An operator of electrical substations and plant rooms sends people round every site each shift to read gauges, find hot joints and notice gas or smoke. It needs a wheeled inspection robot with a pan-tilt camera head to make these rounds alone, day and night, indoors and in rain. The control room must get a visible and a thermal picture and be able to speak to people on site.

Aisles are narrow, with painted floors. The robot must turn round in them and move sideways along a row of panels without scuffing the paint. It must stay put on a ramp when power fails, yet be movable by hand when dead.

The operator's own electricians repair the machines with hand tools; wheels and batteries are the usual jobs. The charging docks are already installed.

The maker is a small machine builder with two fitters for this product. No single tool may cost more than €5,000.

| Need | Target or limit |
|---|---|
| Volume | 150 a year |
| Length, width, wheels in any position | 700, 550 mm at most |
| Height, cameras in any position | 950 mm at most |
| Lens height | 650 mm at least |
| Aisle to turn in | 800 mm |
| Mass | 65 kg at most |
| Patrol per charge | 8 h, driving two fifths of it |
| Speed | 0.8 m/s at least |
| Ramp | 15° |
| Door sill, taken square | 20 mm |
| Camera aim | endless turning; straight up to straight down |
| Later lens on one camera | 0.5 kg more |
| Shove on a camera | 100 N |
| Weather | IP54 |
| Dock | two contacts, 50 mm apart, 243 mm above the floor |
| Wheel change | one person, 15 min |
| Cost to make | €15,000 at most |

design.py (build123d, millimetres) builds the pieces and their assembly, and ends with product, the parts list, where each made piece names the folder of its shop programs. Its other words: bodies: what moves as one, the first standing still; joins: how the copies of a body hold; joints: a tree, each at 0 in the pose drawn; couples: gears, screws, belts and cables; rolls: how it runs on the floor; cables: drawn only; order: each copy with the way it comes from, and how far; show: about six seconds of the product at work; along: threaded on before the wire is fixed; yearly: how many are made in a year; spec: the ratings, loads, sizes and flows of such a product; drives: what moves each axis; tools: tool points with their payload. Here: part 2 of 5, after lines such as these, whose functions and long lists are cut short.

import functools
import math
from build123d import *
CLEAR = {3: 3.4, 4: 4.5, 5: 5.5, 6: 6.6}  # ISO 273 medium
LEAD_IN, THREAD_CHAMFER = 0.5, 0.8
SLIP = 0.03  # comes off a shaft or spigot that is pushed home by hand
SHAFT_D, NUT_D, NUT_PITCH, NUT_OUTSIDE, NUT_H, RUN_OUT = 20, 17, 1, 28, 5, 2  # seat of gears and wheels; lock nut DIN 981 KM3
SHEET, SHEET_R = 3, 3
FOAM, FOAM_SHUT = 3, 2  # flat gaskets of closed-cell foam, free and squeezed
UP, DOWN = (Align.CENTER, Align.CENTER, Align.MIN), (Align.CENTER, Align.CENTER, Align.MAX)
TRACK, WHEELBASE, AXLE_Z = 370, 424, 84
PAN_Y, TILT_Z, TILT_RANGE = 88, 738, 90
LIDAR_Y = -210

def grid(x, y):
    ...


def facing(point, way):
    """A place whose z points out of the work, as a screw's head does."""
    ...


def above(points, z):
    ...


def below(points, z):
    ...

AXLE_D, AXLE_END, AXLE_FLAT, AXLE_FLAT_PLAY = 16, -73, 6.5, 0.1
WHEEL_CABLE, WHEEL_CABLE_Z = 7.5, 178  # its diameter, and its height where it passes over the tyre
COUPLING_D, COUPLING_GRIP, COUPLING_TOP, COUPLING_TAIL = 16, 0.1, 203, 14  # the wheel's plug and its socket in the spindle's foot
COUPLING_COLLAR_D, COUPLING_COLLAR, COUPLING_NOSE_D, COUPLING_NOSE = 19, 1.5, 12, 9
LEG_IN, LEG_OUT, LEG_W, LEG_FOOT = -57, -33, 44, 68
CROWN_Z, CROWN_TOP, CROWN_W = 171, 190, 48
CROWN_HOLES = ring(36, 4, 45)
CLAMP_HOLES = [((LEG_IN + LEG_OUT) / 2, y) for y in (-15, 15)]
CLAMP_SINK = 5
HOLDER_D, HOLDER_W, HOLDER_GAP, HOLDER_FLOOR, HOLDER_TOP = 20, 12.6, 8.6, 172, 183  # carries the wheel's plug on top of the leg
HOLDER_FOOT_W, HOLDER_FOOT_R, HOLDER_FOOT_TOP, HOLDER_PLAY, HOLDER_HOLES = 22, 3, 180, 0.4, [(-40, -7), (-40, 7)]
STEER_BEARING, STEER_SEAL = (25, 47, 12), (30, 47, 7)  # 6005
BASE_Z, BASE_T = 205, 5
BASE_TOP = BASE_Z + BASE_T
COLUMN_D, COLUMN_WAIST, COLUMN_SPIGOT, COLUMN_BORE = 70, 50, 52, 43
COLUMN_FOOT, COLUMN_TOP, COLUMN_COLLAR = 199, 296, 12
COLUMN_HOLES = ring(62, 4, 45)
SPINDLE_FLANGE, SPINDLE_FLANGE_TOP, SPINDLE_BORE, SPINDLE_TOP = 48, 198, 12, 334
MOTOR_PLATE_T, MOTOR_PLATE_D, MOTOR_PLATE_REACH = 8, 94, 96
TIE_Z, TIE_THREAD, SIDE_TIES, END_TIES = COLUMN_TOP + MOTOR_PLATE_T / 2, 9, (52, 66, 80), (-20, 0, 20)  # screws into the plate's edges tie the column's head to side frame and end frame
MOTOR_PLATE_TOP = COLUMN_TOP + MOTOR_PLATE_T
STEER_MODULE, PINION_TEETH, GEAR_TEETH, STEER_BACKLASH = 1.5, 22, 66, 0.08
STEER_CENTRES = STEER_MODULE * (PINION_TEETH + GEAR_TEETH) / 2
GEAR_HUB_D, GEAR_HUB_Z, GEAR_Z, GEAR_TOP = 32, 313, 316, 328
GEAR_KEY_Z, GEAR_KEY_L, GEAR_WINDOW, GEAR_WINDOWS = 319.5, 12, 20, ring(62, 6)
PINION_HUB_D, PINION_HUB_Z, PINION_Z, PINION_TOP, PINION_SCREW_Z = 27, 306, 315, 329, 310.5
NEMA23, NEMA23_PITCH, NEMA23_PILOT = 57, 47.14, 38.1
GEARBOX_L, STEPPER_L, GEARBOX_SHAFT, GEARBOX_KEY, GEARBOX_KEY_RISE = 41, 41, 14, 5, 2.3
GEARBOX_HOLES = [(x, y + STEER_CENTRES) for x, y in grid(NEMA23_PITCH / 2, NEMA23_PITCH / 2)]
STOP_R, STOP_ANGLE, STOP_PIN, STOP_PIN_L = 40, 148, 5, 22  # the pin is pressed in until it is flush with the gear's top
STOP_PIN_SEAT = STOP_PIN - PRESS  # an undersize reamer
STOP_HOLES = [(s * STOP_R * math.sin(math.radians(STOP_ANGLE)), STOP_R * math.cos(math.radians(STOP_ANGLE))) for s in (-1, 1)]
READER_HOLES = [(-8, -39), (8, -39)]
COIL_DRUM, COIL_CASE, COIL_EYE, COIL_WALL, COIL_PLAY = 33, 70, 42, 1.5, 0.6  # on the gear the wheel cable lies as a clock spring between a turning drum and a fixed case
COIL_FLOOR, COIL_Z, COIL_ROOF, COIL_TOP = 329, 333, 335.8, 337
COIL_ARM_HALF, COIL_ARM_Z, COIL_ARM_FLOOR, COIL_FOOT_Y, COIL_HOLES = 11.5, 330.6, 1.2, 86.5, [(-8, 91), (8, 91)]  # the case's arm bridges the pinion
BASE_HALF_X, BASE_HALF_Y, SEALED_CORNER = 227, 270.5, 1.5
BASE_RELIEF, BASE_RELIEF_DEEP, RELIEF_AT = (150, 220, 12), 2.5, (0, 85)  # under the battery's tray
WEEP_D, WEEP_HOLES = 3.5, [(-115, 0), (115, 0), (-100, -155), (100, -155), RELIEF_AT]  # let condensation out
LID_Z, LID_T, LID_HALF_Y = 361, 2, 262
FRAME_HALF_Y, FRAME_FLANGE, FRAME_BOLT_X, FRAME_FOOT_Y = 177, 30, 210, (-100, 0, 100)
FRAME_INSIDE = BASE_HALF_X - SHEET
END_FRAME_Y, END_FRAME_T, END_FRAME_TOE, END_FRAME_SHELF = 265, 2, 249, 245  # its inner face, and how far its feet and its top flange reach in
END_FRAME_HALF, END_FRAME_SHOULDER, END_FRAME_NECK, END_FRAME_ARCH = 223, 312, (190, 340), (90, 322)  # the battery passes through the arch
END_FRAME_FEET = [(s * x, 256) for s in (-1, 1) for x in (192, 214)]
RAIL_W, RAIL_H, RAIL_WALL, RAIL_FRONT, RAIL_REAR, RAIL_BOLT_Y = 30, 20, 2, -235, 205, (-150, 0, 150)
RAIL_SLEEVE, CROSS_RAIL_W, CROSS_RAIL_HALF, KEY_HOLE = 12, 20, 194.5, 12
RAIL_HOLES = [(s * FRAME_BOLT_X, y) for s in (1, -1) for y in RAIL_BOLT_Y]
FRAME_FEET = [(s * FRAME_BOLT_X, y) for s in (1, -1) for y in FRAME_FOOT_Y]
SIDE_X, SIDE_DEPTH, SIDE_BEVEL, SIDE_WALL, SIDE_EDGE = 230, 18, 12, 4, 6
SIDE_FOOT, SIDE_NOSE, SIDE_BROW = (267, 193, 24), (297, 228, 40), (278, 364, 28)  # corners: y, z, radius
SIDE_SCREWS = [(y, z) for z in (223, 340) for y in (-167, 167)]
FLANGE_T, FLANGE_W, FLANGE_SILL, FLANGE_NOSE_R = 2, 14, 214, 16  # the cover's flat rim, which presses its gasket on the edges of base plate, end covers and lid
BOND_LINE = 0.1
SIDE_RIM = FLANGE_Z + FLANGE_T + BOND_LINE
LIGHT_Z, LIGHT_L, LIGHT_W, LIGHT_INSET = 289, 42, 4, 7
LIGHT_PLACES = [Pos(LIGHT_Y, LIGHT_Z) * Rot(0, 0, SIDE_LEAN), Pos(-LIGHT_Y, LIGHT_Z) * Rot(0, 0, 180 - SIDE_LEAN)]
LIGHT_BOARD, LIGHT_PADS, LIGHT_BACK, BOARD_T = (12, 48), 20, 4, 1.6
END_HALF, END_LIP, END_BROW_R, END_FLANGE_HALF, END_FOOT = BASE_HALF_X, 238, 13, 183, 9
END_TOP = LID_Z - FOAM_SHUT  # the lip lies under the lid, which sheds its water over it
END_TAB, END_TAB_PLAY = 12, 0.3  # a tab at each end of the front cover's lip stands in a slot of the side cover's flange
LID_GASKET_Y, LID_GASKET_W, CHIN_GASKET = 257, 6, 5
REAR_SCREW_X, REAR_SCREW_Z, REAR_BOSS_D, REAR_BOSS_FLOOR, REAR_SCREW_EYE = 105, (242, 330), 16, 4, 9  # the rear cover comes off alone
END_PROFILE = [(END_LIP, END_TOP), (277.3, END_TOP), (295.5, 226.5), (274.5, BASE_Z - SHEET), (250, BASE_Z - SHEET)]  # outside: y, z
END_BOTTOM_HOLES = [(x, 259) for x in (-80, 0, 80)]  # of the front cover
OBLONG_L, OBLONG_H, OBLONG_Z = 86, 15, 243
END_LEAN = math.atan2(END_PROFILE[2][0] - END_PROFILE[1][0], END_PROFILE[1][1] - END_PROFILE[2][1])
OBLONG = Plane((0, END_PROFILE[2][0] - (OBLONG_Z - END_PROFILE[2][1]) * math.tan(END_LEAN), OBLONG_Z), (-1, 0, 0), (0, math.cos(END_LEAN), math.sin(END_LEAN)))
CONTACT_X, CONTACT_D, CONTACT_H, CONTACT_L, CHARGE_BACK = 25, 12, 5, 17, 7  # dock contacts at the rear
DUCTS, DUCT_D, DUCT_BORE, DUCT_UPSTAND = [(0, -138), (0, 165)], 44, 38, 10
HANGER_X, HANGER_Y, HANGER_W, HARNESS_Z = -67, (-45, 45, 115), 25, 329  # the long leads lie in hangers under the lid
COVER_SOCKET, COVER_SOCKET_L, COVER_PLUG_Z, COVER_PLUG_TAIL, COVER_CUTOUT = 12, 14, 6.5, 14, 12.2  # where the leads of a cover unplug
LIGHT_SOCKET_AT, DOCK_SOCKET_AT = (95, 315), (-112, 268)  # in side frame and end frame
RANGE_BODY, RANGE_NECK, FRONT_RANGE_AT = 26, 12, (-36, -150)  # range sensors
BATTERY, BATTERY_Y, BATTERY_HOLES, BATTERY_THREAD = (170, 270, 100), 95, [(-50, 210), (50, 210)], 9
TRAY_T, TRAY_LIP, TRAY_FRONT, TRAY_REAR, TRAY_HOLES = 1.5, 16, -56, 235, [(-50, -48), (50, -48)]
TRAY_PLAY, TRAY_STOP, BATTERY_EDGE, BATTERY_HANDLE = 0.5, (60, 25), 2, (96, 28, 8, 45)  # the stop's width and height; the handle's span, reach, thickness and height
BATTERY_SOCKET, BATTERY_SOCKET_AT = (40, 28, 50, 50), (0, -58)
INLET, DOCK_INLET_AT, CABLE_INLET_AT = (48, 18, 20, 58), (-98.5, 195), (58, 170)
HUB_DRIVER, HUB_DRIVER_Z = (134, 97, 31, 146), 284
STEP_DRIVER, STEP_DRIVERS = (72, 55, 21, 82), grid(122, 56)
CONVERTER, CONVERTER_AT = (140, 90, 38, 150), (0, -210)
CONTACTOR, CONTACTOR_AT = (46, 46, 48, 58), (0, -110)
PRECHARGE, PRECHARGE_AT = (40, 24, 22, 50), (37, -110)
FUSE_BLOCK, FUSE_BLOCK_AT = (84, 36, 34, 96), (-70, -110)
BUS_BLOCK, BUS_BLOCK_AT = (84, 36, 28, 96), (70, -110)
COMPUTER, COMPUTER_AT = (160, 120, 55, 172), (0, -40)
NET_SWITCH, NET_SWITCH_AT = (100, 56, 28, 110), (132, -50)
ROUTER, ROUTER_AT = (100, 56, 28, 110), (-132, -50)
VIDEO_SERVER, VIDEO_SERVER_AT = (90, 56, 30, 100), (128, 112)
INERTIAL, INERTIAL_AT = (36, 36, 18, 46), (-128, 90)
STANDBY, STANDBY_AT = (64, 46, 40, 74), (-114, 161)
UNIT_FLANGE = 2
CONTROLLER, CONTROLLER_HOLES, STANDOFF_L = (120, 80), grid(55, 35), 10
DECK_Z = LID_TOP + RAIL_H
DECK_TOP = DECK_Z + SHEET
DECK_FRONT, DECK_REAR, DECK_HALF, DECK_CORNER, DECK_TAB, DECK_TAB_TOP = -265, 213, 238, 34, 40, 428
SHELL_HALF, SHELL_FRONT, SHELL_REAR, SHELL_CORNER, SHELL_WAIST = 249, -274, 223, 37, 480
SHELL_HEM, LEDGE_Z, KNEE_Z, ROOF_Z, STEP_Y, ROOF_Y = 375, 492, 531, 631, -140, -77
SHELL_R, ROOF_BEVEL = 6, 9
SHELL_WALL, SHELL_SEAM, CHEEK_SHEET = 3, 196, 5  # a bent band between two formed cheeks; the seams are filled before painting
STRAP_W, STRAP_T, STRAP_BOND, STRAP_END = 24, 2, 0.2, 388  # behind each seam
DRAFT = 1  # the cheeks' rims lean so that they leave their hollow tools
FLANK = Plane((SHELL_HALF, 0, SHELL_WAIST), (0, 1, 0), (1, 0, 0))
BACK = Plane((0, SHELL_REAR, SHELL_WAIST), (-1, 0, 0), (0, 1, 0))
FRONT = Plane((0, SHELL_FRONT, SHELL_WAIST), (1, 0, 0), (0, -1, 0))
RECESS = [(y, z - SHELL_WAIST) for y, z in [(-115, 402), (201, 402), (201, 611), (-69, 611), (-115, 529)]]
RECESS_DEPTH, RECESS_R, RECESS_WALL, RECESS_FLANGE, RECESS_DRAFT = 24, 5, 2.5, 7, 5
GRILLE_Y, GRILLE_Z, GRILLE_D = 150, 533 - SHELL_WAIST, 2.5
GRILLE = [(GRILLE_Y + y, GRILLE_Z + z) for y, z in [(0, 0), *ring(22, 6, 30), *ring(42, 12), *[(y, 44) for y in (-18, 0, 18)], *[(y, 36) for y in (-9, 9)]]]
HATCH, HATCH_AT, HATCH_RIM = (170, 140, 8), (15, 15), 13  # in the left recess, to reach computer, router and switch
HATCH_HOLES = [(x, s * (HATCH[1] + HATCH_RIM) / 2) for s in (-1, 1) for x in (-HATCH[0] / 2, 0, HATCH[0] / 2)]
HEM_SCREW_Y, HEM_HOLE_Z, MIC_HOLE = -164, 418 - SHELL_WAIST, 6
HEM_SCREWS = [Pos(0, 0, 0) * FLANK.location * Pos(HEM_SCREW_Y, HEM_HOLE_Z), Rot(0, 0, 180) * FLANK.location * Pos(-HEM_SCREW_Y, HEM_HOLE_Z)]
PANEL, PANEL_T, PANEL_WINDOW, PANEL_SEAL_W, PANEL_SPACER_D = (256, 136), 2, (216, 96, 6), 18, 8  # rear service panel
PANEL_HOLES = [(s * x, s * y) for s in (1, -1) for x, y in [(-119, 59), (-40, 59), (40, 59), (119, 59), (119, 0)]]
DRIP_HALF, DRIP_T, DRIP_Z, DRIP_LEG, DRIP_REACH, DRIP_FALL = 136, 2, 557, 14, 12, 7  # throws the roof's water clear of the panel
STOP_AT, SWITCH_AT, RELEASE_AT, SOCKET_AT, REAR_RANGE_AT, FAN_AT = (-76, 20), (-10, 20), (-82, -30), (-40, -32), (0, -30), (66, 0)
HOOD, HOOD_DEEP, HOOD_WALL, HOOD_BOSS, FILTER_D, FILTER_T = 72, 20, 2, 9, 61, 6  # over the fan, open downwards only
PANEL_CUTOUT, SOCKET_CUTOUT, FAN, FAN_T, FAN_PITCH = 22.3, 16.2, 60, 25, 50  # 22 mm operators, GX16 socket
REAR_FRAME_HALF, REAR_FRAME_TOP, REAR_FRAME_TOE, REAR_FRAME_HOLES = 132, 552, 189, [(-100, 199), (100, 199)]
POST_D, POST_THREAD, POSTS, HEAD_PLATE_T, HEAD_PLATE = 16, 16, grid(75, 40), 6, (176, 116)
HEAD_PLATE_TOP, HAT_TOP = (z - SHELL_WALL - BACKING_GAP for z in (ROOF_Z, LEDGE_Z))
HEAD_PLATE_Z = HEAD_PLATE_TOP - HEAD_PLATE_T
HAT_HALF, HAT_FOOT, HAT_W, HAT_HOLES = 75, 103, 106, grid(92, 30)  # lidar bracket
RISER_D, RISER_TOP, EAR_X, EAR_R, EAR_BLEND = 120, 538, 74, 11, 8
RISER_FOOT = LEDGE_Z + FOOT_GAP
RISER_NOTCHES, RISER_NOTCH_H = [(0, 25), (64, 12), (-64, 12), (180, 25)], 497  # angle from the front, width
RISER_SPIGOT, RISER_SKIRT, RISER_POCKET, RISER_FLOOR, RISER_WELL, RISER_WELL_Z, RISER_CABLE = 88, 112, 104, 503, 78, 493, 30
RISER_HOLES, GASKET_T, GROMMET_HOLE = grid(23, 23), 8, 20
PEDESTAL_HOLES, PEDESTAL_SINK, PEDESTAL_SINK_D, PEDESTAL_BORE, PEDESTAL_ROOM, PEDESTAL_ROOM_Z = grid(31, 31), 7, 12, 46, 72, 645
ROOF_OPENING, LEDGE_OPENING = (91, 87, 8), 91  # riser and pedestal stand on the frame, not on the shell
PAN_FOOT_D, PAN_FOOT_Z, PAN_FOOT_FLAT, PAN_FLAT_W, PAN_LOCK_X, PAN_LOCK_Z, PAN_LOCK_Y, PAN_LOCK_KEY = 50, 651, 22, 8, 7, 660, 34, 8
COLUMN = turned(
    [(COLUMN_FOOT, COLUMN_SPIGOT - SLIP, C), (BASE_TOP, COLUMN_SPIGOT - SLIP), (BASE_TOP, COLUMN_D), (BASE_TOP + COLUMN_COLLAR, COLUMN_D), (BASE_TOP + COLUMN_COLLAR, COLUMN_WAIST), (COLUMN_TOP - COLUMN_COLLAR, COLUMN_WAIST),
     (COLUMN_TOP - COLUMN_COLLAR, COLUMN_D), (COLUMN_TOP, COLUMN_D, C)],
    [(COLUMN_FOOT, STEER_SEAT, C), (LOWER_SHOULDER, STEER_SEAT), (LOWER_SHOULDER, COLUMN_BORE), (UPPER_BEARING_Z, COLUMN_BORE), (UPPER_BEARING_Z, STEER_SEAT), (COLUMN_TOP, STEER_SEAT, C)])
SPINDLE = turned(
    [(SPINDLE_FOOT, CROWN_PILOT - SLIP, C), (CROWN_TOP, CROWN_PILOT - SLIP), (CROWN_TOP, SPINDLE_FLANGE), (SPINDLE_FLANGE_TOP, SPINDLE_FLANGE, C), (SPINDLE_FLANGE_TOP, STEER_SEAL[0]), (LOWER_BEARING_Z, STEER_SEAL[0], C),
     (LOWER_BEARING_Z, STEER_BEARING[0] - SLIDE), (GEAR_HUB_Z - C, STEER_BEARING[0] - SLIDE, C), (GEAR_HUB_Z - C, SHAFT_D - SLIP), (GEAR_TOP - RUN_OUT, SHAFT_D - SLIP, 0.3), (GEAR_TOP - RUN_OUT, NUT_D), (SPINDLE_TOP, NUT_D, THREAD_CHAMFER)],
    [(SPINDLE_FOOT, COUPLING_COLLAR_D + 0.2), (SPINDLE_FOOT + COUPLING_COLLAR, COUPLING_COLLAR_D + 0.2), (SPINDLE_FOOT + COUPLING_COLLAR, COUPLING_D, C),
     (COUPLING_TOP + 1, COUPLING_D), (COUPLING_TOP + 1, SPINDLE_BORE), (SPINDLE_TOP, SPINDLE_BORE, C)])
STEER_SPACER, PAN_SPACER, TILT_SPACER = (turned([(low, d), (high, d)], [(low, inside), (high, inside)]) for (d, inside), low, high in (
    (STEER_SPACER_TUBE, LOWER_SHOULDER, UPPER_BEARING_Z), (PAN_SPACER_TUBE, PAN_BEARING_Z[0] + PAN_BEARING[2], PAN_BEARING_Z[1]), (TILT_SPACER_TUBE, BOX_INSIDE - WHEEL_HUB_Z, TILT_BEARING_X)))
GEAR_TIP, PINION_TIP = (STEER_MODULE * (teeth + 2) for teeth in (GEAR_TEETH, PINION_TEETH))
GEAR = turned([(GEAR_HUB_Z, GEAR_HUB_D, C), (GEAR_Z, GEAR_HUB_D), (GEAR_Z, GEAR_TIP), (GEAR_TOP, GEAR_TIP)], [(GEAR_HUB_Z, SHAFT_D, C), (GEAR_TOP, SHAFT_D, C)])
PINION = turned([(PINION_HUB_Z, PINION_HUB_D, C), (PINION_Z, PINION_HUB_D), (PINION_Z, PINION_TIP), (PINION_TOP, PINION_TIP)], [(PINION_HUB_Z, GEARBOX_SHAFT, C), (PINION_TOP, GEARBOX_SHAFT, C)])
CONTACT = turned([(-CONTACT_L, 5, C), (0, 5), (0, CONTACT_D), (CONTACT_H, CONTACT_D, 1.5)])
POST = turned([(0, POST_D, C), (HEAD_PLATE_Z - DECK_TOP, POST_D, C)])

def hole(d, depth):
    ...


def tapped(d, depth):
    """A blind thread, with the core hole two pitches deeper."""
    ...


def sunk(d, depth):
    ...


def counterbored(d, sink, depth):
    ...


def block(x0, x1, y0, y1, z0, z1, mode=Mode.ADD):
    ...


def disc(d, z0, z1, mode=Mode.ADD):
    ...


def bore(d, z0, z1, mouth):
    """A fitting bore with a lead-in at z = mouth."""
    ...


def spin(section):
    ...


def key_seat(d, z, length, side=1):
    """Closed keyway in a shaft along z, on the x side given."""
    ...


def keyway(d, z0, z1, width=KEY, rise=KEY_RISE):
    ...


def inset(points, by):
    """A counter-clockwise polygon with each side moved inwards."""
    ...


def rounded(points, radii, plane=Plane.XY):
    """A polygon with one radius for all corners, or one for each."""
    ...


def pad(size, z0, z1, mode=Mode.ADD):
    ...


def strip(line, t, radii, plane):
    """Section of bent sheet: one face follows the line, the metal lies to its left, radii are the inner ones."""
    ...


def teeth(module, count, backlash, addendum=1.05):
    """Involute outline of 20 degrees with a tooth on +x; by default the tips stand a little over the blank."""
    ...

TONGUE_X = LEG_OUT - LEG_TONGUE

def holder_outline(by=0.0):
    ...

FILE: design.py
def make_plug_holder():  # the plug is bonded in its cup, so that it mates as the leg goes into the crown and parts as the leg comes out
    with BuildPart() as holder:
        extrude(holder_outline(), HOLDER_TOP - CROWN_Z)
        block(TONGUE_X, LEG_OUT - HOLDER_FOOT_R, -HOLDER_FOOT_W, HOLDER_FOOT_W, HOLDER_FOOT_TOP, HOLDER_TOP, Mode.SUBTRACT)
        bore(COUPLING_D + 2 * BOND_LINE, HOLDER_FLOOR, HOLDER_TOP, HOLDER_TOP)
        block(TONGUE_X, -COUPLING_NOSE_D / 2, -HOLDER_GAP / 2, HOLDER_GAP / 2, CROWN_Z, HOLDER_TOP, Mode.SUBTRACT)  # the cable lies between its two arms
        with Locations(*above(HOLDER_HOLES, HOLDER_FOOT_TOP)):
            hole(CLEAR[3], HOLDER_FOOT_TOP - CROWN_Z)
    return holder.part


def make_axle_cap():
    with BuildPart() as cap:
        block(LEG_IN, LEG_OUT, -LEG_W / 2, LEG_W / 2, LEG_FOOT, AXLE_Z - AXLE_FLAT)
        with Locations(*below(CLAMP_HOLES, LEG_FOOT)):
            counterbored(5, CLAMP_SINK, AXLE_Z - LEG_FOOT)
    return cap.part


# ================================================================ steering
def make_steering_column():
    with BuildPart() as column:
        spin(COLUMN)
        with Locations(*above(COLUMN_HOLES, COLUMN_TOP), *below(COLUMN_HOLES, BASE_TOP)):
            hole(4, COLUMN_COLLAR)
    return column.part


def make_steering_spindle():
    with BuildPart() as spindle:
        spin(SPINDLE)
        key_seat(SHAFT_D, GEAR_KEY_Z, GEAR_KEY_L)
        with Locations(*below(CROWN_HOLES, CROWN_TOP)):
            hole(5, SPINDLE_FLANGE_TOP - CROWN_TOP)
    return spindle.part


def make_steering_spacer():  # takes the nut's force from inner ring to inner ring
    with BuildPart() as spacer:
        spin(STEER_SPACER)
    return spacer.part


PLATE_HALF, PLATE_TONGUE = FRAME_INSIDE - TRACK / 2, END_FRAME_Y - WHEELBASE / 2
PLATE_TIES = [facing((s * PLATE_HALF, y, TIE_Z), (s, 0, 0)) for s in (-1, 1) for y in SIDE_TIES] + [facing((x, -PLATE_TONGUE, TIE_Z), (0, -1, 0)) for x in END_TIES]


def make_motor_plate():  # suits either side; its edges bear on side frame and end frame
    with BuildPart() as plate:
        with BuildSketch(Plane.XY.offset(COLUMN_TOP)) as outline:
            Circle(MOTOR_PLATE_D / 2)
            RectangleRounded(2 * PLATE_HALF, MOTOR_PLATE_REACH, 6, align=(Align.CENTER, Align.MIN))
            RectangleRounded(2 * END_TIES[-1] + 14, PLATE_TONGUE, 3, align=(Align.CENTER, Align.MAX))
            fillet(outline.vertices().filter_by(lambda v: abs(math.hypot(v.X, v.Y) - MOTOR_PLATE_D / 2) < 0.01 and abs(v.Y) > 1), 6)
        extrude(amount=MOTOR_PLATE_T)
        bore(STEER_BEARING[1] + SLIP, COLUMN_TOP, MOTOR_PLATE_TOP, COLUMN_TOP)  # centres on the upper bearing
        with Locations((0, STEER_CENTRES)):
            bore(NEMA23_PILOT, COLUMN_TOP, MOTOR_PLATE_TOP, COLUMN_TOP)
        for points, d in ((COLUMN_HOLES, CLEAR[4]), (GEARBOX_HOLES, CLEAR[5]), (STOP_HOLES, 5), (READER_HOLES + COIL_HOLES, 3)):
            with Locations(*above(points, MOTOR_PLATE_TOP)):
                hole(d, MOTOR_PLATE_T)
        with Locations(*PLATE_TIES):
            tapped(4, TIE_THREAD)
    return plate.part


def make_steering_gear():
    with BuildPart() as gear:
        spin(GEAR)
        extrude(Pos(0, 0, GEAR_HUB_Z) * teeth(STEER_MODULE, GEAR_TEETH, STEER_BACKLASH), GEAR_TOP - GEAR_HUB_Z, dir=(0, 0, 1), mode=Mode.INTERSECT)
        keyway(SHAFT_D, GEAR_HUB_Z, GEAR_TOP)
        with Locations((0, STOP_R, GEAR_TOP)):
            hole(STOP_PIN_SEAT, GEAR_TOP - GEAR_Z)
        with Locations(*above(GEAR_WINDOWS, GEAR_TOP)):
            hole(GEAR_WINDOW, GEAR_TOP - GEAR_Z)
    return gear.part


def make_steering_pinion():
    with BuildPart() as pinion:
        spin(PINION)
        extrude(Pos(0, 0, PINION_HUB_Z) * teeth(STEER_MODULE, PINION_TEETH, STEER_BACKLASH), PINION_TOP - PINION_HUB_Z, dir=(0, 0, 1), mode=Mode.INTERSECT)
        keyway(GEARBOX_SHAFT, PINION_HUB_Z, PINION_TOP, GEARBOX_KEY, GEARBOX_KEY_RISE)
        with Locations(facing((PINION_HUB_D / 2, 0, PINION_SCREW_Z), (1, 0, 0))):
            hole(4, PINION_HUB_D / 2)
    return pinion.part


def make_coil_hub():  # bonded on the gear; the coil's inner end is bonded to its drum
    with BuildPart() as hub:
        with Locations(*GEAR_WINDOWS[::3]):  # pegs
            disc(GEAR_WINDOW - COIL_PLAY, GEAR_TOP - 3, GEAR_TOP)
        disc(COIL_CASE - 2 * COIL_PLAY, GEAR_Z, GEAR_TOP, Mode.INTERSECT)
        disc(COIL_CASE - 2 * COIL_PLAY, GEAR_TOP, COIL_FLOOR)
        disc(COIL_DRUM, COIL_FLOOR, SPINDLE_TOP + 1)
        bore(COIL_DRUM - 2 * COIL_WALL, GEAR_TOP, SPINDLE_TOP + 1, GEAR_TOP)
    return hub.part


def make_coil_case():  # the coil's outer end and the cable's jacket are laid into its trough from above, and bonded there
    trough, pinion = WHEEL_CABLE / 2, STEER_CENTRES - PINION_TIP / 2 - 2
    with BuildPart() as case:
        disc(COIL_CASE + 2 * COIL_WALL, GEAR_TOP + COIL_PLAY, COIL_TOP)
        block(-COIL_ARM_HALF, COIL_ARM_HALF, 0, COIL_FOOT_Y, COIL_ARM_Z, COIL_TOP)
        block(-COIL_ARM_HALF, COIL_ARM_HALF, COIL_FOOT_Y, MOTOR_PLATE_REACH, MOTOR_PLATE_TOP, COIL_TOP)
        disc(COIL_CASE, GEAR_TOP, COIL_ROOF, Mode.SUBTRACT)
        disc(COIL_EYE, COIL_ROOF, COIL_TOP, Mode.SUBTRACT)
        block(-trough, trough, 0, pinion, GEAR_TOP, COIL_TOP, Mode.SUBTRACT)
        block(-trough, trough, pinion, MOTOR_PLATE_REACH, COIL_ARM_Z + COIL_ARM_FLOOR, COIL_TOP, Mode.SUBTRACT)
        with Locations(facing((0, COIL_FOOT_Y + COIL_WALL, COIL_Z), (0, 1, 0))):
            disc(WHEEL_CABLE, 0, MOTOR_PLATE_REACH - COIL_FOOT_Y, Mode.SUBTRACT)
        for x, y in COIL_HOLES:  # the screws' heads lie below its top
            block(math.copysign(abs(x) - 3, x), 2 * x, y - 3.5, MOTOR_PLATE_REACH, COIL_Z, COIL_TOP, Mode.SUBTRACT)
        with Locations(*above(COIL_HOLES, COIL_Z)):
            hole(CLEAR[3], COIL_Z - MOTOR_PLATE_TOP)
    return case.part


# ================================================================ chassis
CORNERS = [(sx * TRACK / 2, sy * WHEELBASE / 2) for sy in (-1, 1) for sx in (1, -1)]
ALONG_X, ALONG_Y = Rot(0, 0, 0), Rot(0, 0, 90)
BASE_UNITS = [*[(Pos(*at) * ALONG_Y, STEP_DRIVER) for at in STEP_DRIVERS], (Pos(*CONVERTER_AT) * ALONG_X, CONVERTER), (Pos(*CONTACTOR_AT) * ALONG_Y, CONTACTOR),
              (Pos(*FUSE_BLOCK_AT) * ALONG_Y, FUSE_BLOCK), (Pos(*BUS_BLOCK_AT) * ALONG_Y, BUS_BLOCK), (Pos(*PRECHARGE_AT) * ALONG_Y, PRECHARGE),
              (Pos(*BATTERY_SOCKET_AT) * ALONG_X, BATTERY_SOCKET), (Pos(*DOCK_INLET_AT) * ALONG_Y, INLET)]
DECK_UNITS = [(Pos(*COMPUTER_AT) * ALONG_X, COMPUTER), (Pos(*NET_SWITCH_AT) * ALONG_Y, NET_SWITCH), (Pos(*ROUTER_AT) * ALONG_Y, ROUTER),
              (Pos(*VIDEO_SERVER_AT) * ALONG_Y, VIDEO_SERVER), (Pos(*INERTIAL_AT) * ALONG_Y, INERTIAL), (Pos(*STANDBY_AT) * ALONG_X, STANDBY), (Pos(*CABLE_INLET_AT) * ALONG_X, INLET)]
SIDE_TIE_SCREWS = [facing((BASE_HALF_X, s * (WHEELBASE / 2 - y), TIE_Z), (1, 0, 0)) for s in (-1, 1) for y in SIDE_TIES]
END_TIE_SCREWS = [facing((s * TRACK / 2 + x, END_FRAME_Y + END_FRAME_T, TIE_Z), (0, 1, 0)) for s in (-1, 1) for x in END_TIES]
HUB_DRIVER_ON = Plane((BASE_HALF_X + UNIT_FLANGE, 0, HUB_DRIVER_Z), (0, 1, 0), (-1, 0, 0)).location
LIGHT_SOCKET_ON = Plane((BASE_HALF_X, *LIGHT_SOCKET_AT), (0, -1, 0), (1, 0, 0)).location
DOCK_SOCKET_ON = Plane((DOCK_SOCKET_AT[0], END_FRAME_Y + END_FRAME_T, DOCK_SOCKET_AT[1]), (1, 0, 0), (0, 1, 0)).location
BRACKET_BOSSES = [facing((0, END_FRAME_Y + END_FRAME_T, z), (0, 1, 0)) for z in REAR_SCREW_Z]
REAR_BOSSES = [Pos(s * REAR_SCREW_X, 0) * boss for s in (-1, 1) for boss in BRACKET_BOSSES]
STANDOFF_HOLE, CLINCH_HOLE = {3: 4.2, 4: 7.1}, {4: 5.4, 6: 8.7}


def unit_screws(units):
    return [place * Pos(s * size[3] / 2, 0) for place, size in units for s in (-1, 1)]


def both_ends(points):
    return [(s * x, s * y) for s in (1, -1) for x, y in points]


def make_base_plate():
    with BuildPart() as plate:
        pad((2 * BASE_HALF_X, 2 * BASE_HALF_Y, SEALED_CORNER), 0, BASE_T)
        with Locations(RELIEF_AT):
            pad(BASE_RELIEF, BASE_T - BASE_RELIEF_DEEP, BASE_T, Mode.SUBTRACT)
        with Locations(*CORNERS):
            bore(COLUMN_SPIGOT, 0, BASE_T, BASE_T)
            with Locations(*above(COLUMN_HOLES, BASE_T)):
                hole(CLEAR[4], BASE_T)
        for points, d in ((FRAME_FEET + BATTERY_HOLES, CLEAR[6]), (both_ends(END_FRAME_FEET), CLEAR[4]), (WEEP_HOLES, WEEP_D), ([FRONT_RANGE_AT], SOCKET_CUTOUT)):
            with Locations(*above(points, BASE_T)):
                hole(d, BASE_T)
        with Locations(*above([(x, -y) for x, y in END_BOTTOM_HOLES] + TRAY_HOLES, BASE_T)):
            hole(4, BASE_T)
        with Locations(*[Pos(0, 0, BASE_T) * p for p in unit_screws(BASE_UNITS)]):
            hole(3, BASE_T)
    return plate.part


def make_side_frame():
    toe = BASE_HALF_X - FRAME_FLANGE
    with BuildPart() as frame:
        extrude(strip([(toe, BASE_TOP), (BASE_HALF_X, BASE_TOP), (BASE_HALF_X, LID_Z), (toe, LID_Z)], SHEET, SHEET_R, Plane.XZ), FRAME_HALF_Y, both=True)
        with Locations(*[(FRAME_BOLT_X, y, BASE_TOP + SHEET) for y in FRAME_FOOT_Y], *[(FRAME_BOLT_X, y, LID_Z) for y in RAIL_BOLT_Y]):
            hole(CLINCH_HOLE[6], SHEET)
        with Locations(*[facing((BASE_HALF_X, y, z), (1, 0, 0)) for y, z in SIDE_SCREWS]):
            hole(STANDOFF_HOLE[4], SHEET)
        with Locations(*SIDE_TIE_SCREWS):
            hole(CLEAR[4], SHEET)
        with Locations(LIGHT_SOCKET_ON):
            hole(COVER_CUTOUT, SHEET)
        with BuildSketch(Plane(HUB_DRIVER_ON)):  # the wheels' driver goes in from outside, and its opening is the hatch for the steering drivers
            RectangleRounded(HUB_DRIVER[0] + 1, HUB_DRIVER[1] + 1, 3)
        extrude(amount=UNIT_FLANGE + SHEET, mode=Mode.SUBTRACT)
        with Locations(*[place * Pos(0, 0, UNIT_FLANGE) * Rot(180, 0, 0) for place in unit_screws([(HUB_DRIVER_ON, HUB_DRIVER)])]):
            hole(3, SHEET)
    return frame.part

def make_end_frame():  # closes the chassis to a box across two steering columns, and carries the end cover's lip
    face, top, (arch_x, arch_z) = END_FRAME_Y + END_FRAME_T, END_TOP - SHEET, END_FRAME_ARCH
    half = [(arch_x, arch_z), (arch_x, BASE_Z), (END_FRAME_HALF, BASE_Z), (END_FRAME_HALF, END_FRAME_SHOULDER), END_FRAME_NECK, (END_FRAME_NECK[0], LID_Z)]
    radii = [6, 0, 0, 6, 6, 0]
    outline = rounded(half + [(-x, z) for x, z in half[::-1]], radii + radii[::-1], Plane.XZ)
    with BuildPart() as frame:
        extrude(strip([(END_FRAME_TOE, BASE_TOP), (face, BASE_TOP), (face, top), (END_FRAME_SHELF, top)], END_FRAME_T, END_FRAME_T, Plane.YZ), END_FRAME_HALF, both=True)
        extrude(outline, face + 1, dir=(0, 1, 0), mode=Mode.INTERSECT)
        with Locations(*END_TIE_SCREWS):
            hole(CLEAR[4], END_FRAME_T)
        with Locations(*above(END_FRAME_FEET, BASE_TOP + END_FRAME_T), *REAR_BOSSES):
            hole(CLINCH_HOLE[4], END_FRAME_T)
        with Locations(DOCK_SOCKET_ON):
            hole(COVER_CUTOUT, END_FRAME_T)
    return frame.part


def make_battery_tray():  # its walls and its stop bring the pack's inserts over their screws
    half, top = BATTERY[0] / 2 + TRAY_T + TRAY_PLAY, BATTERY[2] + 2 * TRAY_T + 2
    stop, (stop_w, stop_h) = BATTERY_Y - BATTERY[1] / 2 - TRAY_T, TRAY_STOP
    with BuildPart() as tray:
        line = [(TRAY_LIP - half, top), (-half, top), (-half, 0), (half, 0), (half, top), (half - TRAY_LIP, top)]
        extrude(strip(line, TRAY_T, TRAY_T, Plane.XZ.offset(-TRAY_REAR)), TRAY_REAR - TRAY_FRONT, dir=(0, -1, 0))
        block(-stop_w / 2 - 3, stop_w / 2 + 3, TRAY_FRONT, stop + 6, 0, TRAY_T, Mode.SUBTRACT)
        extrude(strip([(stop, stop_h), (stop, 0), (stop + 6, 0)], TRAY_T, TRAY_T, Plane.YZ), stop_w / 2, both=True)
        with BuildSketch(Plane.YZ):  # windows lighten it
            with Locations((BATTERY_Y - 5, top / 2)):
                RectangleRounded(230, 56, 10)
        extrude(amount=half, both=True, mode=Mode.SUBTRACT)
        with Locations(RELIEF_AT):
            pad((110, 200, 10), 0, TRAY_T, Mode.SUBTRACT)
        for points, d in ((TRAY_HOLES, CLEAR[4]), (BATTERY_HOLES, CLEAR[6])):
            with Locations(*above(points, TRAY_T)):
                hole(d, TRAY_T)
    return tray.part


def make_chassis_lid():
    with BuildPart() as lid:
        pad((2 * BASE_HALF_X, 2 * LID_HALF_Y, SEALED_CORNER), 0, LID_T)
        for points, d in ((RAIL_HOLES, CLEAR[6]), (DUCTS, DUCT_D + 0.8)):
            with Locations(*above(points, LID_T)):
                hole(d, LID_T)
    return lid.part


def foam_strip(width, t):
    with BuildPart() as gasket:
        Box(2 * BASE_HALF_X, width, t, align=UP)
    return gasket.part


def make_lid_gasket():  # stuck on an end cover's lip, under the lid's end
    return foam_strip(LID_GASKET_W, FOAM)


def make_chin_gasket():  # on the base plate's end, against the end cover's chin
    return foam_strip(CHIN_GASKET, CHIN_GASKET)


def make_cable_hanger():  # an open hook under the lid, into which the long leads are laid side by side
    floor, tip = HARNESS_Z - LID_Z, HANGER_W + 2
    section = [(-2.5, 0), (-2.5, floor - 2.5), (tip, floor - 2.5), (tip, floor + 9), (HANGER_W, floor + 9), (HANGER_W, floor), (0, floor), (0, -2), (tip, -2), (tip, 0)]
    with BuildPart() as hanger:
        extrude(rounded(section, [0, 3, 3, 0.8, 0.8, 1, 1, 2, 0, 0], Plane.XZ), 8, both=True)
    return hanger.part


def box_section(width, plane):
    with BuildSketch(plane) as section:
        RectangleRounded(width, RAIL_H, RAIL_WALL + 1)
        RectangleRounded(width - 2 * RAIL_WALL, RAIL_H - 2 * RAIL_WALL, 1, mode=Mode.SUBTRACT)
    return section.sketch


RAIL_SLEEVE_HOLE = RAIL_SLEEVE + 0.2
POST_X, POST_Y = POSTS[-1]


def make_rail():
    with BuildPart() as rail:
        extrude(box_section(RAIL_W, Plane.XZ.offset(-RAIL_REAR)), RAIL_REAR - RAIL_FRONT)
        with Locations(*[(0, y, RAIL_H / 2) for y in RAIL_BOLT_Y]):  # sleeves take the screws' force
            hole(RAIL_SLEEVE_HOLE, RAIL_H)
    return rail.part


def make_cross_rail():  # stiffens the deck under a row of the head's posts
    with BuildPart() as rail:
        extrude(box_section(CROSS_RAIL_W, Plane.YZ), CROSS_RAIL_HALF, both=True)
        for d, z in ((CLEAR[6], RAIL_H / 2), (KEY_HOLE, RAIL_WALL - RAIL_H / 2)):
            with Locations((-POST_X, 0, z), (POST_X, 0, z)):
                hole(d, RAIL_WALL)
    return rail.part


def make_cable_duct():  # keeps rain off the harness where it crosses the gap: bonded on the lid, and its mouth stands above the deck
    with BuildPart() as duct:
        disc(DUCT_D, -LID_T, RAIL_H + SHEET + DUCT_UPSTAND)
        chamfer(duct.edges().filter_by(GeomType.CIRCLE), LEAD_IN)
        disc(DUCT_D + 6, 0, RAIL_H)
        disc(DUCT_BORE, -LID_T, RAIL_H + SHEET + DUCT_UPSTAND, Mode.SUBTRACT)
    return duct.part


SIDE_OUTLINE = [SIDE_FOOT, SIDE_NOSE, SIDE_BROW, *[(-y, z, r) for y, z, r in (SIDE_BROW, SIDE_NOSE, SIDE_FOOT)]]


def side_form(wall=0.0, past=0.0):
    """The side cover as a solid; with a wall, the room inside it."""
    lean = SIDE_BEVEL / SIDE_DEPTH
    with BuildPart() as form:
        steps = [(z, z * lean + wall * math.hypot(1, lean)) for z in (-past, SIDE_DEPTH - wall)]
        loft([rounded(inset(SIDE_OUTLINE, by), [r - by for _, _, r in SIDE_OUTLINE], Plane.XY.offset(z)) for z, by in steps], ruled=True)
        fillet(form.faces().sort_by(Axis.Z)[-1].edges(), SIDE_EDGE - wall)
    return form.part


def make_side_cover():
    outside, room = side_form(past=-SIDE_RIM), side_form(SIDE_WALL, 1)
    with BuildPart() as cover:
        add(outside)
        add(room, mode=Mode.SUBTRACT)
        with BuildSketch():
            with Locations(*[place * Pos(-LIGHT_INSET, 0) for place in LIGHT_PLACES]):
                SlotOverall(LIGHT_L, LIGHT_W, rotation=90)
        extrude(amount=SIDE_DEPTH, mode=Mode.SUBTRACT)
        with Locations(*above(SIDE_SCREWS, SIDE_DEPTH)):
            sunk(4, SIDE_WALL)
    return cover.part


def side_rim(by):
    """The flat ring behind a side cover, with room for the lights and slots for the front cover's tab, on whichever side it stands."""
    wide, long = LIGHT_BOARD
    with BuildSketch() as rim:
        add(rounded(inset(SIDE_OUTLINE, by), [(FLANGE_NOSE_R if z == SIDE_NOSE[1] else r) - by for _, z, r in SIDE_OUTLINE]))
        opening = rounded(inset(SIDE_OUTLINE, FLANGE_W), [r - FLANGE_W for _, _, r in SIDE_OUTLINE])
        add(split(opening, Plane((0, FLANGE_SILL, 0), z_dir=(0, 1, 0)), mode=Mode.PRIVATE), mode=Mode.SUBTRACT)
        with Locations(*[place * Pos(LIGHT_W / 2 - LIGHT_INSET - wide / 2, 0) for place in LIGHT_PLACES]):
            Rectangle(wide + 0.6, long + 1, mode=Mode.SUBTRACT)
        with Locations(*[(s * (END_LIP + END_TAB / 2), END_TOP - SHEET / 2) for s in (-1, 1)]):
            Rectangle(END_TAB + 2 * END_TAB_PLAY, SHEET + 2 * END_TAB_PLAY, mode=Mode.SUBTRACT)
    return rim.sketch


def make_side_flange():  # bonded to the cover's rim
    outline = side_rim(0)
    with BuildPart() as flange:
        extrude(outline, FLANGE_T, dir=(0, 0, 1))
    return flange.part


def make_side_gasket():
    outline = side_rim(0.3)
    with BuildPart() as gasket:
        extrude(outline, FOAM, dir=(0, 0, 1))
    return gasket.part


def make_light_lens():
    wide, long = LIGHT_BOARD
    edge = LIGHT_W / 2 - LIGHT_INSET
    with BuildPart() as lens:
        with BuildSketch():
            with Locations((-LIGHT_INSET, 0)):
                SlotOverall(LIGHT_L - 0.5, LIGHT_W - 0.4, rotation=90)
        extrude(amount=SIDE_DEPTH)
        split(bisect_by=Plane((0, 0, LEAD_IN), z_dir=(SIDE_DEPTH, 0, SIDE_BEVEL)), keep=Keep.BOTTOM)
        block(edge - wide, edge, -long / 2, long / 2, -LIGHT_BACK, 0)
        block(edge - wide + 1.2, edge - 1.2, 1.2 - long / 2, long / 2 - 1.2, -LIGHT_BACK, -1.5, Mode.SUBTRACT)  # room for the lamps
    return lens.part


def end_skin():
    """What the front and the rear cover have in common."""
    knee, heel = (Vector(0, *p) for p in END_PROFILE[2:4])
    down = (heel - knee).normalized()
    chin = Plane(heel - down * (SHEET + SHEET_R) * math.tan(math.acos(-down.Y) / 2), (1, 0, 0), Vector(1, 0, 0).cross(down))
    with BuildPart() as cover:
        extrude(strip(END_PROFILE[::-1], SHEET, [SHEET_R, SHEET_R, END_BROW_R], Plane.YZ), END_HALF, both=True)
        with BuildSketch(chin):
            with Locations((END_HALF, END_HALF / 4), (-END_HALF, END_HALF / 4)):
                Rectangle(2 * (END_HALF - END_FLANGE_HALF), END_HALF / 2)
        extrude(amount=END_HALF / 4, both=True, mode=Mode.SUBTRACT)
        with BuildSketch(chin):  # the corners run down to meet the side covers
            Polygon((END_FLANGE_HALF + 2 * SHEET, 0), (END_HALF, 0), (END_HALF, END_FOOT), (END_HALF - 8, END_FOOT), align=None)
            mirror(about=Plane.YZ)
        extrude(amount=-SHEET)
        with BuildSketch(OBLONG):
            SlotOverall(OBLONG_L, OBLONG_H)
        extrude(amount=-SHEET, mode=Mode.SUBTRACT)
    return cover.part


def make_end_cover():
    skin, tab = end_skin(), SIDE_X + SIDE_RIM - END_TAB_PLAY
    with BuildPart() as cover:
        add(skin)
        block(-tab, tab, END_LIP, END_LIP + END_TAB, END_TOP - SHEET, END_TOP)
        with Locations(*below(END_BOTTOM_HOLES, BASE_Z - SHEET)):
            hole(CLEAR[4], SHEET)
    return cover.part


def up_the_cover(z):
    """How far above the oblong a level screw passes the middle of an end cover's wall."""
    return (z - OBLONG_Z + SHEET / 2 * math.sin(END_LEAN)) / math.cos(END_LEAN)


def make_rear_cover():  # has no tabs: it slides out between the side covers once its four screws are out
    skin = end_skin()
    with BuildPart() as cover:
        add(skin)
        with Locations(*[OBLONG.location * Pos(s * REAR_SCREW_X, up_the_cover(z)) for s in (-1, 1) for z in REAR_SCREW_Z]):
            hole(REAR_SCREW_EYE, SHEET)
    return cover.part


def make_cover_bracket():  # bonded inside the rear cover; its two bosses stand on the end frame
    inside, reach = OBLONG.offset(-SHEET), END_PROFILE[2][0] - END_FRAME_Y
    with BuildPart() as bracket:
        with Locations(*BRACKET_BOSSES):
            disc(REAR_BOSS_D, 0, reach)
        split(bisect_by=inside, keep=Keep.BOTTOM)
        with Locations(inside.location):
            block(2 - REAR_BOSS_D / 2, REAR_BOSS_D / 2 - 2, *map(up_the_cover, REAR_SCREW_Z), -SHEET, 0)
        with Locations(*BRACKET_BOSSES):
            disc(REAR_SCREW_EYE, REAR_BOSS_FLOOR, reach, Mode.SUBTRACT)
            disc(CLEAR[4], 0, REAR_BOSS_FLOOR, Mode.SUBTRACT)
    return bracket.part


def oblong_plug(back):
    """Fills the end cover's opening from behind, flush with its face."""
    with BuildPart() as plug:
        with BuildSketch():
            SlotOverall(OBLONG_L - 0.6, OBLONG_H - 0.6)
        extrude(amount=-SHEET)
        chamfer(plug.faces().sort_by(Axis.Z)[-1].edges(), 0.8)
        with BuildSketch(Plane.XY.offset(-SHEET)):
            SlotOverall(OBLONG_L + 10, OBLONG_H + 8)
        extrude(amount=SHEET - back)
    return plug.part


def make_front_insert():
    return oblong_plug(SHEET + 2)


def make_charge_block():
    plug = oblong_plug(CHARGE_BACK)
    with BuildPart() as insulator:
        add(plug)
        with Locations((-CONTACT_X, 0), (CONTACT_X, 0)):
            hole(CLEAR[5], CHARGE_BACK)
    return insulator.part


def make_charge_contact():
    with BuildPart() as contact:
        spin(CONTACT)
    return contact.part


# ================================================================ upper body
SHELL_PROFILE = [(SHELL_REAR, SHELL_HEM), (SHELL_REAR, ROOF_Z), (ROOF_Y, ROOF_Z), (STEP_Y, KNEE_Z), (STEP_Y, LEDGE_Z), (SHELL_FRONT, LEDGE_Z), (SHELL_FRONT, SHELL_HEM)]  # outside: y, z
SHELL_BEND = SHELL_R - SHELL_WALL


def make_upper_shell():  # the band between the cheeks: cut flat, then bent hot
    with BuildPart() as shell:
        extrude(strip(SHELL_PROFILE, SHELL_WALL, SHELL_BEND, Plane.YZ), SHELL_SEAM, both=True)
        with BuildSketch(BACK):  # for the service panel
            RectangleRounded(*PANEL_WINDOW)
            with Locations(*PANEL_HOLES):
                Circle(CLEAR[4] / 2)
        extrude(amount=-SHELL_WALL, mode=Mode.SUBTRACT)
        with Locations(FRONT.location * Pos(0, HEM_HOLE_Z)):
            hole(MIC_HOLE, SHELL_WALL)
        with Locations((0, LIDAR_Y, LEDGE_Z)):
            hole(LEDGE_OPENING, SHELL_WALL)
        with Locations((0, PAN_Y)):
            pad(ROOF_OPENING, ROOF_Z - SHELL_WALL, ROOF_Z, Mode.SUBTRACT)
    return shell.part


def cheek_core(outline):
    """An outline drawn across the right cheek with draft, and set in by the edges' radius."""
    ends = (SHELL_SEAM - 3 * SHELL_R, SHELL_HALF - SHELL_R)
    return loft([rounded(inset(outline, SHELL_R + (x - SHELL_SEAM) * math.tan(math.radians(DRAFT))), 0, Plane.YZ.offset(x)) for x in ends], ruled=True, mode=Mode.PRIVATE)


def cheek_form(wall=0.0):
    """The right cheek as a solid that runs on past seam and hem; with a wall, the room inside it."""
    under = SHELL_HEM - 3 * SHELL_R
    with BuildPart() as nose:
        add(cheek_core([(ROOF_Y, under), (ROOF_Y, LEDGE_Z), (SHELL_FRONT, LEDGE_Z), (SHELL_FRONT, under)]))
        split(bisect_by=Plane((SHELL_HALF, SHELL_FRONT + SHELL_CORNER, 0), z_dir=(1, -1, 0)).offset(-SHELL_R), keep=Keep.BOTTOM)
        offset(amount=SHELL_R - wall, kind=Kind.ARC)  # rounds every edge
    with BuildPart() as form:
        add(cheek_core([(SHELL_REAR, under), *SHELL_PROFILE[1:4], (STEP_Y, under)]))
        chamfer(form.faces().sort_by(Axis.X)[-1].edges().filter_by(lambda e: e.center().Z > SHELL_HEM and e.center().Y < PAN_Y), ROOF_BEVEL - SHELL_R * (2 - math.sqrt(2)))
        offset(amount=SHELL_R - wall, kind=Kind.ARC)
        add(nose.part)
        split(bisect_by=Plane.YZ.offset(SHELL_SEAM - 2 * SHELL_R + wall))
        fillet(form.edges().filter_by(GeomType.LINE).sort_by_distance((SHELL_SEAM, STEP_Y + wall, LEDGE_Z - wall))[0], SHELL_BEND + wall)  # the crease behind the ledge
    return form.part


def shell_cheek(side):
    outside, room = cheek_form(), cheek_form(SHELL_WALL)
    with BuildPart() as cheek:
        add(outside)
        add(room, mode=Mode.SUBTRACT)
        block(SHELL_SEAM, SHELL_HALF + 1, SHELL_FRONT - 1, SHELL_REAR + 1, SHELL_HEM, ROOF_Z + 1, Mode.INTERSECT)
        extrude(rounded(RECESS, RECESS_R, FLANK), SHELL_WALL, dir=(-1, 0, 0), mode=Mode.SUBTRACT)
        with Locations(HEM_SCREWS[0]):
            hole(CLEAR[3], SHELL_WALL)
        if side < 0:
            mirror(about=Plane.YZ, mode=Mode.REPLACE)
    return cheek.part


def make_right_shell_cheek():
    return shell_cheek(1)


def make_left_shell_cheek():
    return shell_cheek(-1)


def make_shell_strap():  # bonded behind a seam
    line = inset(SHELL_PROFILE, SHELL_WALL + STRAP_BOND)
    with BuildPart() as strap:
        extrude(strip([(line[0][0], STRAP_END), *line[1:-1], (line[-1][0], STRAP_END)], STRAP_T, [STRAP_T] * 3 + [SHELL_R, STRAP_T], Plane.YZ), STRAP_W / 2, both=True)
    return strap.part


def make_drip_rail():  # bonded on the rear wall
    line = [(SHELL_REAR, DRIP_Z + DRIP_LEG), (SHELL_REAR, DRIP_Z), (SHELL_REAR + DRIP_REACH, DRIP_Z - DRIP_FALL)]
    with BuildPart() as rail:
        extrude(strip(line, DRIP_T, DRIP_T, Plane.YZ), DRIP_HALF, both=True)
    return rail.part


RECESS_FLOOR = RECESS_DEPTH - SHELL_WALL


def recess_form(side, wall=0.0):
    """The hollow of a flank's recess, z pointing into the robot from the shell's inner face; with a wall, the tray round it."""
    outline = [(-side * y, z) for y, z in RECESS][::-side]
    depth, lean = RECESS_FLOOR + wall, math.tan(math.radians(RECESS_DRAFT))
    with BuildPart() as form:
        loft([rounded(inset(outline, z * lean - wall), RECESS_R + 2 + wall - z * lean, Plane.XY.offset(z)) for z in (0, depth)], ruled=True)
        fillet(form.faces().sort_by(Axis.Z)[-1].edges(), 3 + wall)
    return form.part


def recess_panel(side):
    outside, hollow = recess_form(side, RECESS_WALL), recess_form(side)
    with BuildPart() as panel:
        extrude(rounded(inset([(-side * y, z) for y, z in RECESS][::-side], -RECESS_FLANGE), RECESS_R + RECESS_FLANGE + 2), RECESS_WALL, dir=(0, 0, 1))
        add(outside)
        add(hollow, mode=Mode.SUBTRACT)
        with Locations(*[(-side * y, z, RECESS_FLOOR + RECESS_WALL) for y, z in GRILLE]):
            hole(GRILLE_D, RECESS_WALL)
        if side < 0:  # the hatch's opening
            with Locations((*HATCH_AT, RECESS_FLOOR)):
                pad(HATCH, 0, RECESS_WALL, Mode.SUBTRACT)
                with Locations(*above(HATCH_HOLES, RECESS_WALL)):
                    hole(CLEAR[4], RECESS_WALL)
    return panel.part


def make_right_recess_panel():
    return recess_panel(1)


def make_left_recess_panel():
    return recess_panel(-1)


def rimmed(outline, t, holes, d, window=None):
    """A flat cover, or with a window its frame or gasket."""
    with BuildPart() as plate:
        pad(outline, 0, t)
        if window:
            pad(window, 0, t, Mode.SUBTRACT)
        with Locations(*above(holes, t)):
            hole(d, t)
    return plate.part


HATCH_OUTLINE = (HATCH[0] + 2 * HATCH_RIM, HATCH[1] + 2 * HATCH_RIM, HATCH[2])


def make_hatch():
    return rimmed(HATCH_OUTLINE, PANEL_T, HATCH_HOLES, CLEAR[4])


def make_hatch_gasket():
    return rimmed(HATCH_OUTLINE, FOAM, HATCH_HOLES, CLEAR[4], HATCH)


def make_hatch_frame():  # bonded behind the opening, with clinch nuts for the hatch's screws
    return rimmed(HATCH_OUTLINE, PANEL_T, HATCH_HOLES, CLINCH_HOLE[4], HATCH)


BRACKET_HOLES = [(x, y + LIDAR_Y) for x, y in HAT_HOLES] + REAR_FRAME_HOLES


def make_deck():
    tab = SHELL_HALF - SHELL_WALL
    line = [(-tab, DECK_TAB_TOP), (-tab, DECK_Z), (tab, DECK_Z), (tab, DECK_TAB_TOP)]
    outline = [(DECK_HALF - DECK_CORNER, DECK_FRONT), (DECK_HALF, DECK_FRONT + DECK_CORNER), (DECK_HALF, DECK_REAR)]
    with BuildPart() as deck:
        extrude(rounded(outline + [(-x, y) for x, y in outline[::-1]], 6, Plane.XY.offset(DECK_Z)), SHEET, dir=(0, 0, 1))
        extrude(strip(line, SHEET, SHEET_R, Plane.XZ.offset(-HEM_SCREW_Y)), DECK_TAB / 2, both=True)
        for points, d in ((RAIL_HOLES + [(x, y + PAN_Y) for x, y in POSTS], CLEAR[6]), (DUCTS, DUCT_D + 0.8), ([(x, y + PAN_Y) for x, y in CONTROLLER_HOLES], STANDOFF_HOLE[3]),
                          (BRACKET_HOLES, CLINCH_HOLE[4])):
            with Locations(*above(points, DECK_TOP)):
                hole(d, SHEET)
        with Locations(*[Pos(0, 0, DECK_TOP) * p for p in unit_screws(DECK_UNITS)]):
            hole(3, SHEET)
        with Locations(*HEM_SCREWS):
            hole(3, SHELL_WALL + SHEET + 1)
    return deck.part


def make_lidar_bracket():
    half = [(HAT_HALF - SHEET, HAT_TOP - SHEET), (HAT_HALF - SHEET, DECK_TOP), (HAT_FOOT, DECK_TOP)]
    with BuildPart() as bracket:
        extrude(strip([(-x, z) for x, z in half[::-1]] + half, SHEET, SHEET_R, Plane.XZ), HAT_W / 2, both=True)
        with BuildSketch(Plane.YZ):  # windows lighten its legs
            with Locations((0, (DECK_TOP + HAT_TOP) / 2)):
                RectangleRounded(66, 56, 12)
        extrude(amount=HAT_HALF, both=True, mode=Mode.SUBTRACT)
        with Locations(*above(HAT_HOLES, DECK_TOP + SHEET)):
            hole(CLEAR[4], SHEET)
        with Locations(*above(RISER_HOLES, HAT_TOP)):
            hole(CLINCH_HOLE[4], SHEET)
        with Locations((0, 0, HAT_TOP)):
            hole(GROMMET_HOLE, SHEET)
    return bracket.part


def make_rear_frame():
    wall = SHELL_REAR - SHELL_WALL
    with BuildPart() as frame:
        extrude(strip([(REAR_FRAME_TOE, DECK_TOP), (wall, DECK_TOP), (wall, REAR_FRAME_TOP)], SHEET, SHEET_R, Plane.YZ), REAR_FRAME_HALF, both=True)
        with BuildSketch(BACK):
            RectangleRounded(*PANEL_WINDOW)
        extrude(amount=-10, mode=Mode.SUBTRACT)
        with Locations(*[BACK.location * Pos(*p) for p in PANEL_HOLES]):
            hole(CLINCH_HOLE[4], 10)
        with Locations(*above(REAR_FRAME_HOLES, DECK_TOP + SHEET)):
            hole(CLEAR[4], SHEET)
    return frame.part


FAN_HOLES = [(FAN_AT[0] + x, FAN_AT[1] + y) for x, y in grid(FAN_PITCH / 2, FAN_PITCH / 2)]


def make_service_panel():
    with BuildPart() as panel:
        with BuildSketch():
            RectangleRounded(*PANEL, 6)
            for points, d in ((PANEL_HOLES + FAN_HOLES, CLEAR[4]), ([STOP_AT, SWITCH_AT, RELEASE_AT], PANEL_CUTOUT), ([SOCKET_AT, REAR_RANGE_AT], SOCKET_CUTOUT)):
                with Locations(*points):
                    Circle(d / 2, mode=Mode.SUBTRACT)
            for y in range(-21, 22, 7):  # the fan's guard
                with Locations((FAN_AT[0], FAN_AT[1] + y)):
                    SlotOverall(2 * round(math.sqrt((FAN / 2 - 2) ** 2 - y * y)), 4, mode=Mode.SUBTRACT)
        extrude(amount=PANEL_T)
    return panel.part


def make_panel_gasket():  # a spacer in each of its holes sets how far it is squeezed
    return rimmed((*PANEL, 6), FOAM, PANEL_HOLES, PANEL_SPACER_D + 0.2, (PANEL[0] - 2 * PANEL_SEAL_W, PANEL[1] - 2 * PANEL_SEAL_W, 6))


def make_fan_hood():  # the fan draws its air in from below and through the filter; the air leaves through the hem's filter
    inside, bosses = HOOD / 2 - HOOD_WALL, grid(FAN_PITCH / 2, FAN_PITCH / 2)
    with BuildPart() as hood:
        pad((HOOD, HOOD, 6), 0, HOOD_DEEP)
        fillet(hood.faces().sort_by(Axis.Z)[-1].edges(), HOOD_WALL)
        pad((2 * inside, 2 * inside, 6 - HOOD_WALL), 0, HOOD_DEEP - HOOD_WALL, Mode.SUBTRACT)
        block(4 - inside, inside - 4, -HOOD, 0, 0, HOOD_DEEP - HOOD_WALL, Mode.SUBTRACT)
        disc(FILTER_D + 2 * HOOD_WALL, 0, FILTER_T)  # the filter's seat
        disc(FILTER_D, 0, FILTER_T, Mode.SUBTRACT)
        for x in (-10, 10):  # ribs keep the filter in its seat
            block(x - 1, x + 1, -FAN_PITCH / 2, FAN_PITCH / 2, FILTER_T, HOOD_DEEP - HOOD_WALL)
        with Locations(*bosses):
            disc(HOOD_BOSS, 0, HOOD_DEEP - HOOD_WALL)
        with Locations(*above(bosses, HOOD_DEEP)):
            hole(CLEAR[4], HOOD_DEEP)
    return hood.part


def make_post():
    with BuildPart() as post:
        spin(POST)
        with Locations(Pos(0, 0, HEAD_PLATE_Z - DECK_TOP), Rot(180, 0, 0)):
            tapped(6, POST_THREAD)
    return post.part


def make_head_plate():
    with BuildPart() as plate:
        pad((*HEAD_PLATE, 12), 0, HEAD_PLATE_T)
        with Locations(*above(POSTS, HEAD_PLATE_T)):
            sunk(6, HEAD_PLATE_T)
        with Locations(*above(PEDESTAL_HOLES, HEAD_PLATE_T)):
            hole(6, HEAD_PLATE_T)
        disc(PEDESTAL_BORE, 0, HEAD_PLATE_T, Mode.SUBTRACT)
    return plate.part


# ================================================================ lidar riser and pedestal
def eared(z):
    with BuildSketch(Plane.XY.offset(z)) as outline:
        Circle(RISER_D / 2)
        SlotCenterToCenter(2 * EAR_X, 2 * EAR_R)
        fillet(outline.vertices().filter_by(lambda v: abs(math.hypot(v.X, v.Y) - RISER_D / 2) < 0.01 and abs(v.Y) > 1), EAR_BLEND)
    return outline.sketch


def make_lidar_riser():
    with BuildPart() as riser:
        extrude(eared(RISER_FOOT), RISER_TOP - RISER_FOOT)
        disc(RISER_SKIRT, RISER_FOOT, RISER_NOTCH_H, Mode.SUBTRACT)
        for angle, width in RISER_NOTCHES:  # drains
            with Locations(Rot(0, 0, angle)):
                block(-width / 2, width / 2, -RISER_D, -RISER_SPIGOT / 2, RISER_FOOT, RISER_NOTCH_H, Mode.SUBTRACT)
        disc(RISER_SPIGOT, HAT_TOP, RISER_NOTCH_H)
        disc(RISER_POCKET, RISER_FLOOR, RISER_TOP, Mode.SUBTRACT)
        disc(RISER_WELL, RISER_WELL_Z, RISER_FLOOR, Mode.SUBTRACT)
        disc(RISER_CABLE, HAT_TOP, RISER_WELL_Z, Mode.SUBTRACT)
        with Locations(*above(RISER_HOLES, RISER_WELL_Z)):
            hole(CLEAR[4], RISER_WELL_Z - HAT_TOP)
        with Locations((-EAR_X, 0, RISER_TOP), (EAR_X, 0, RISER_TOP)):
            tapped(6, 14)
    return riser.part


def make_riser_gasket():  # closed-cell foam, squeezed from 8 to 5
    with BuildPart() as gasket:
        disc(RISER_SKIRT - 2, 0, GASKET_T)
        disc(RISER_SPIGOT + 1, 0, GASKET_T, Mode.SUBTRACT)
    return gasket.part


PAN_LOCKS = [facing((s * PAN_LOCK_X, PAN_LOCK_Y, PAN_LOCK_Z), (0, 1, 0)) for s in (-1, 1)]
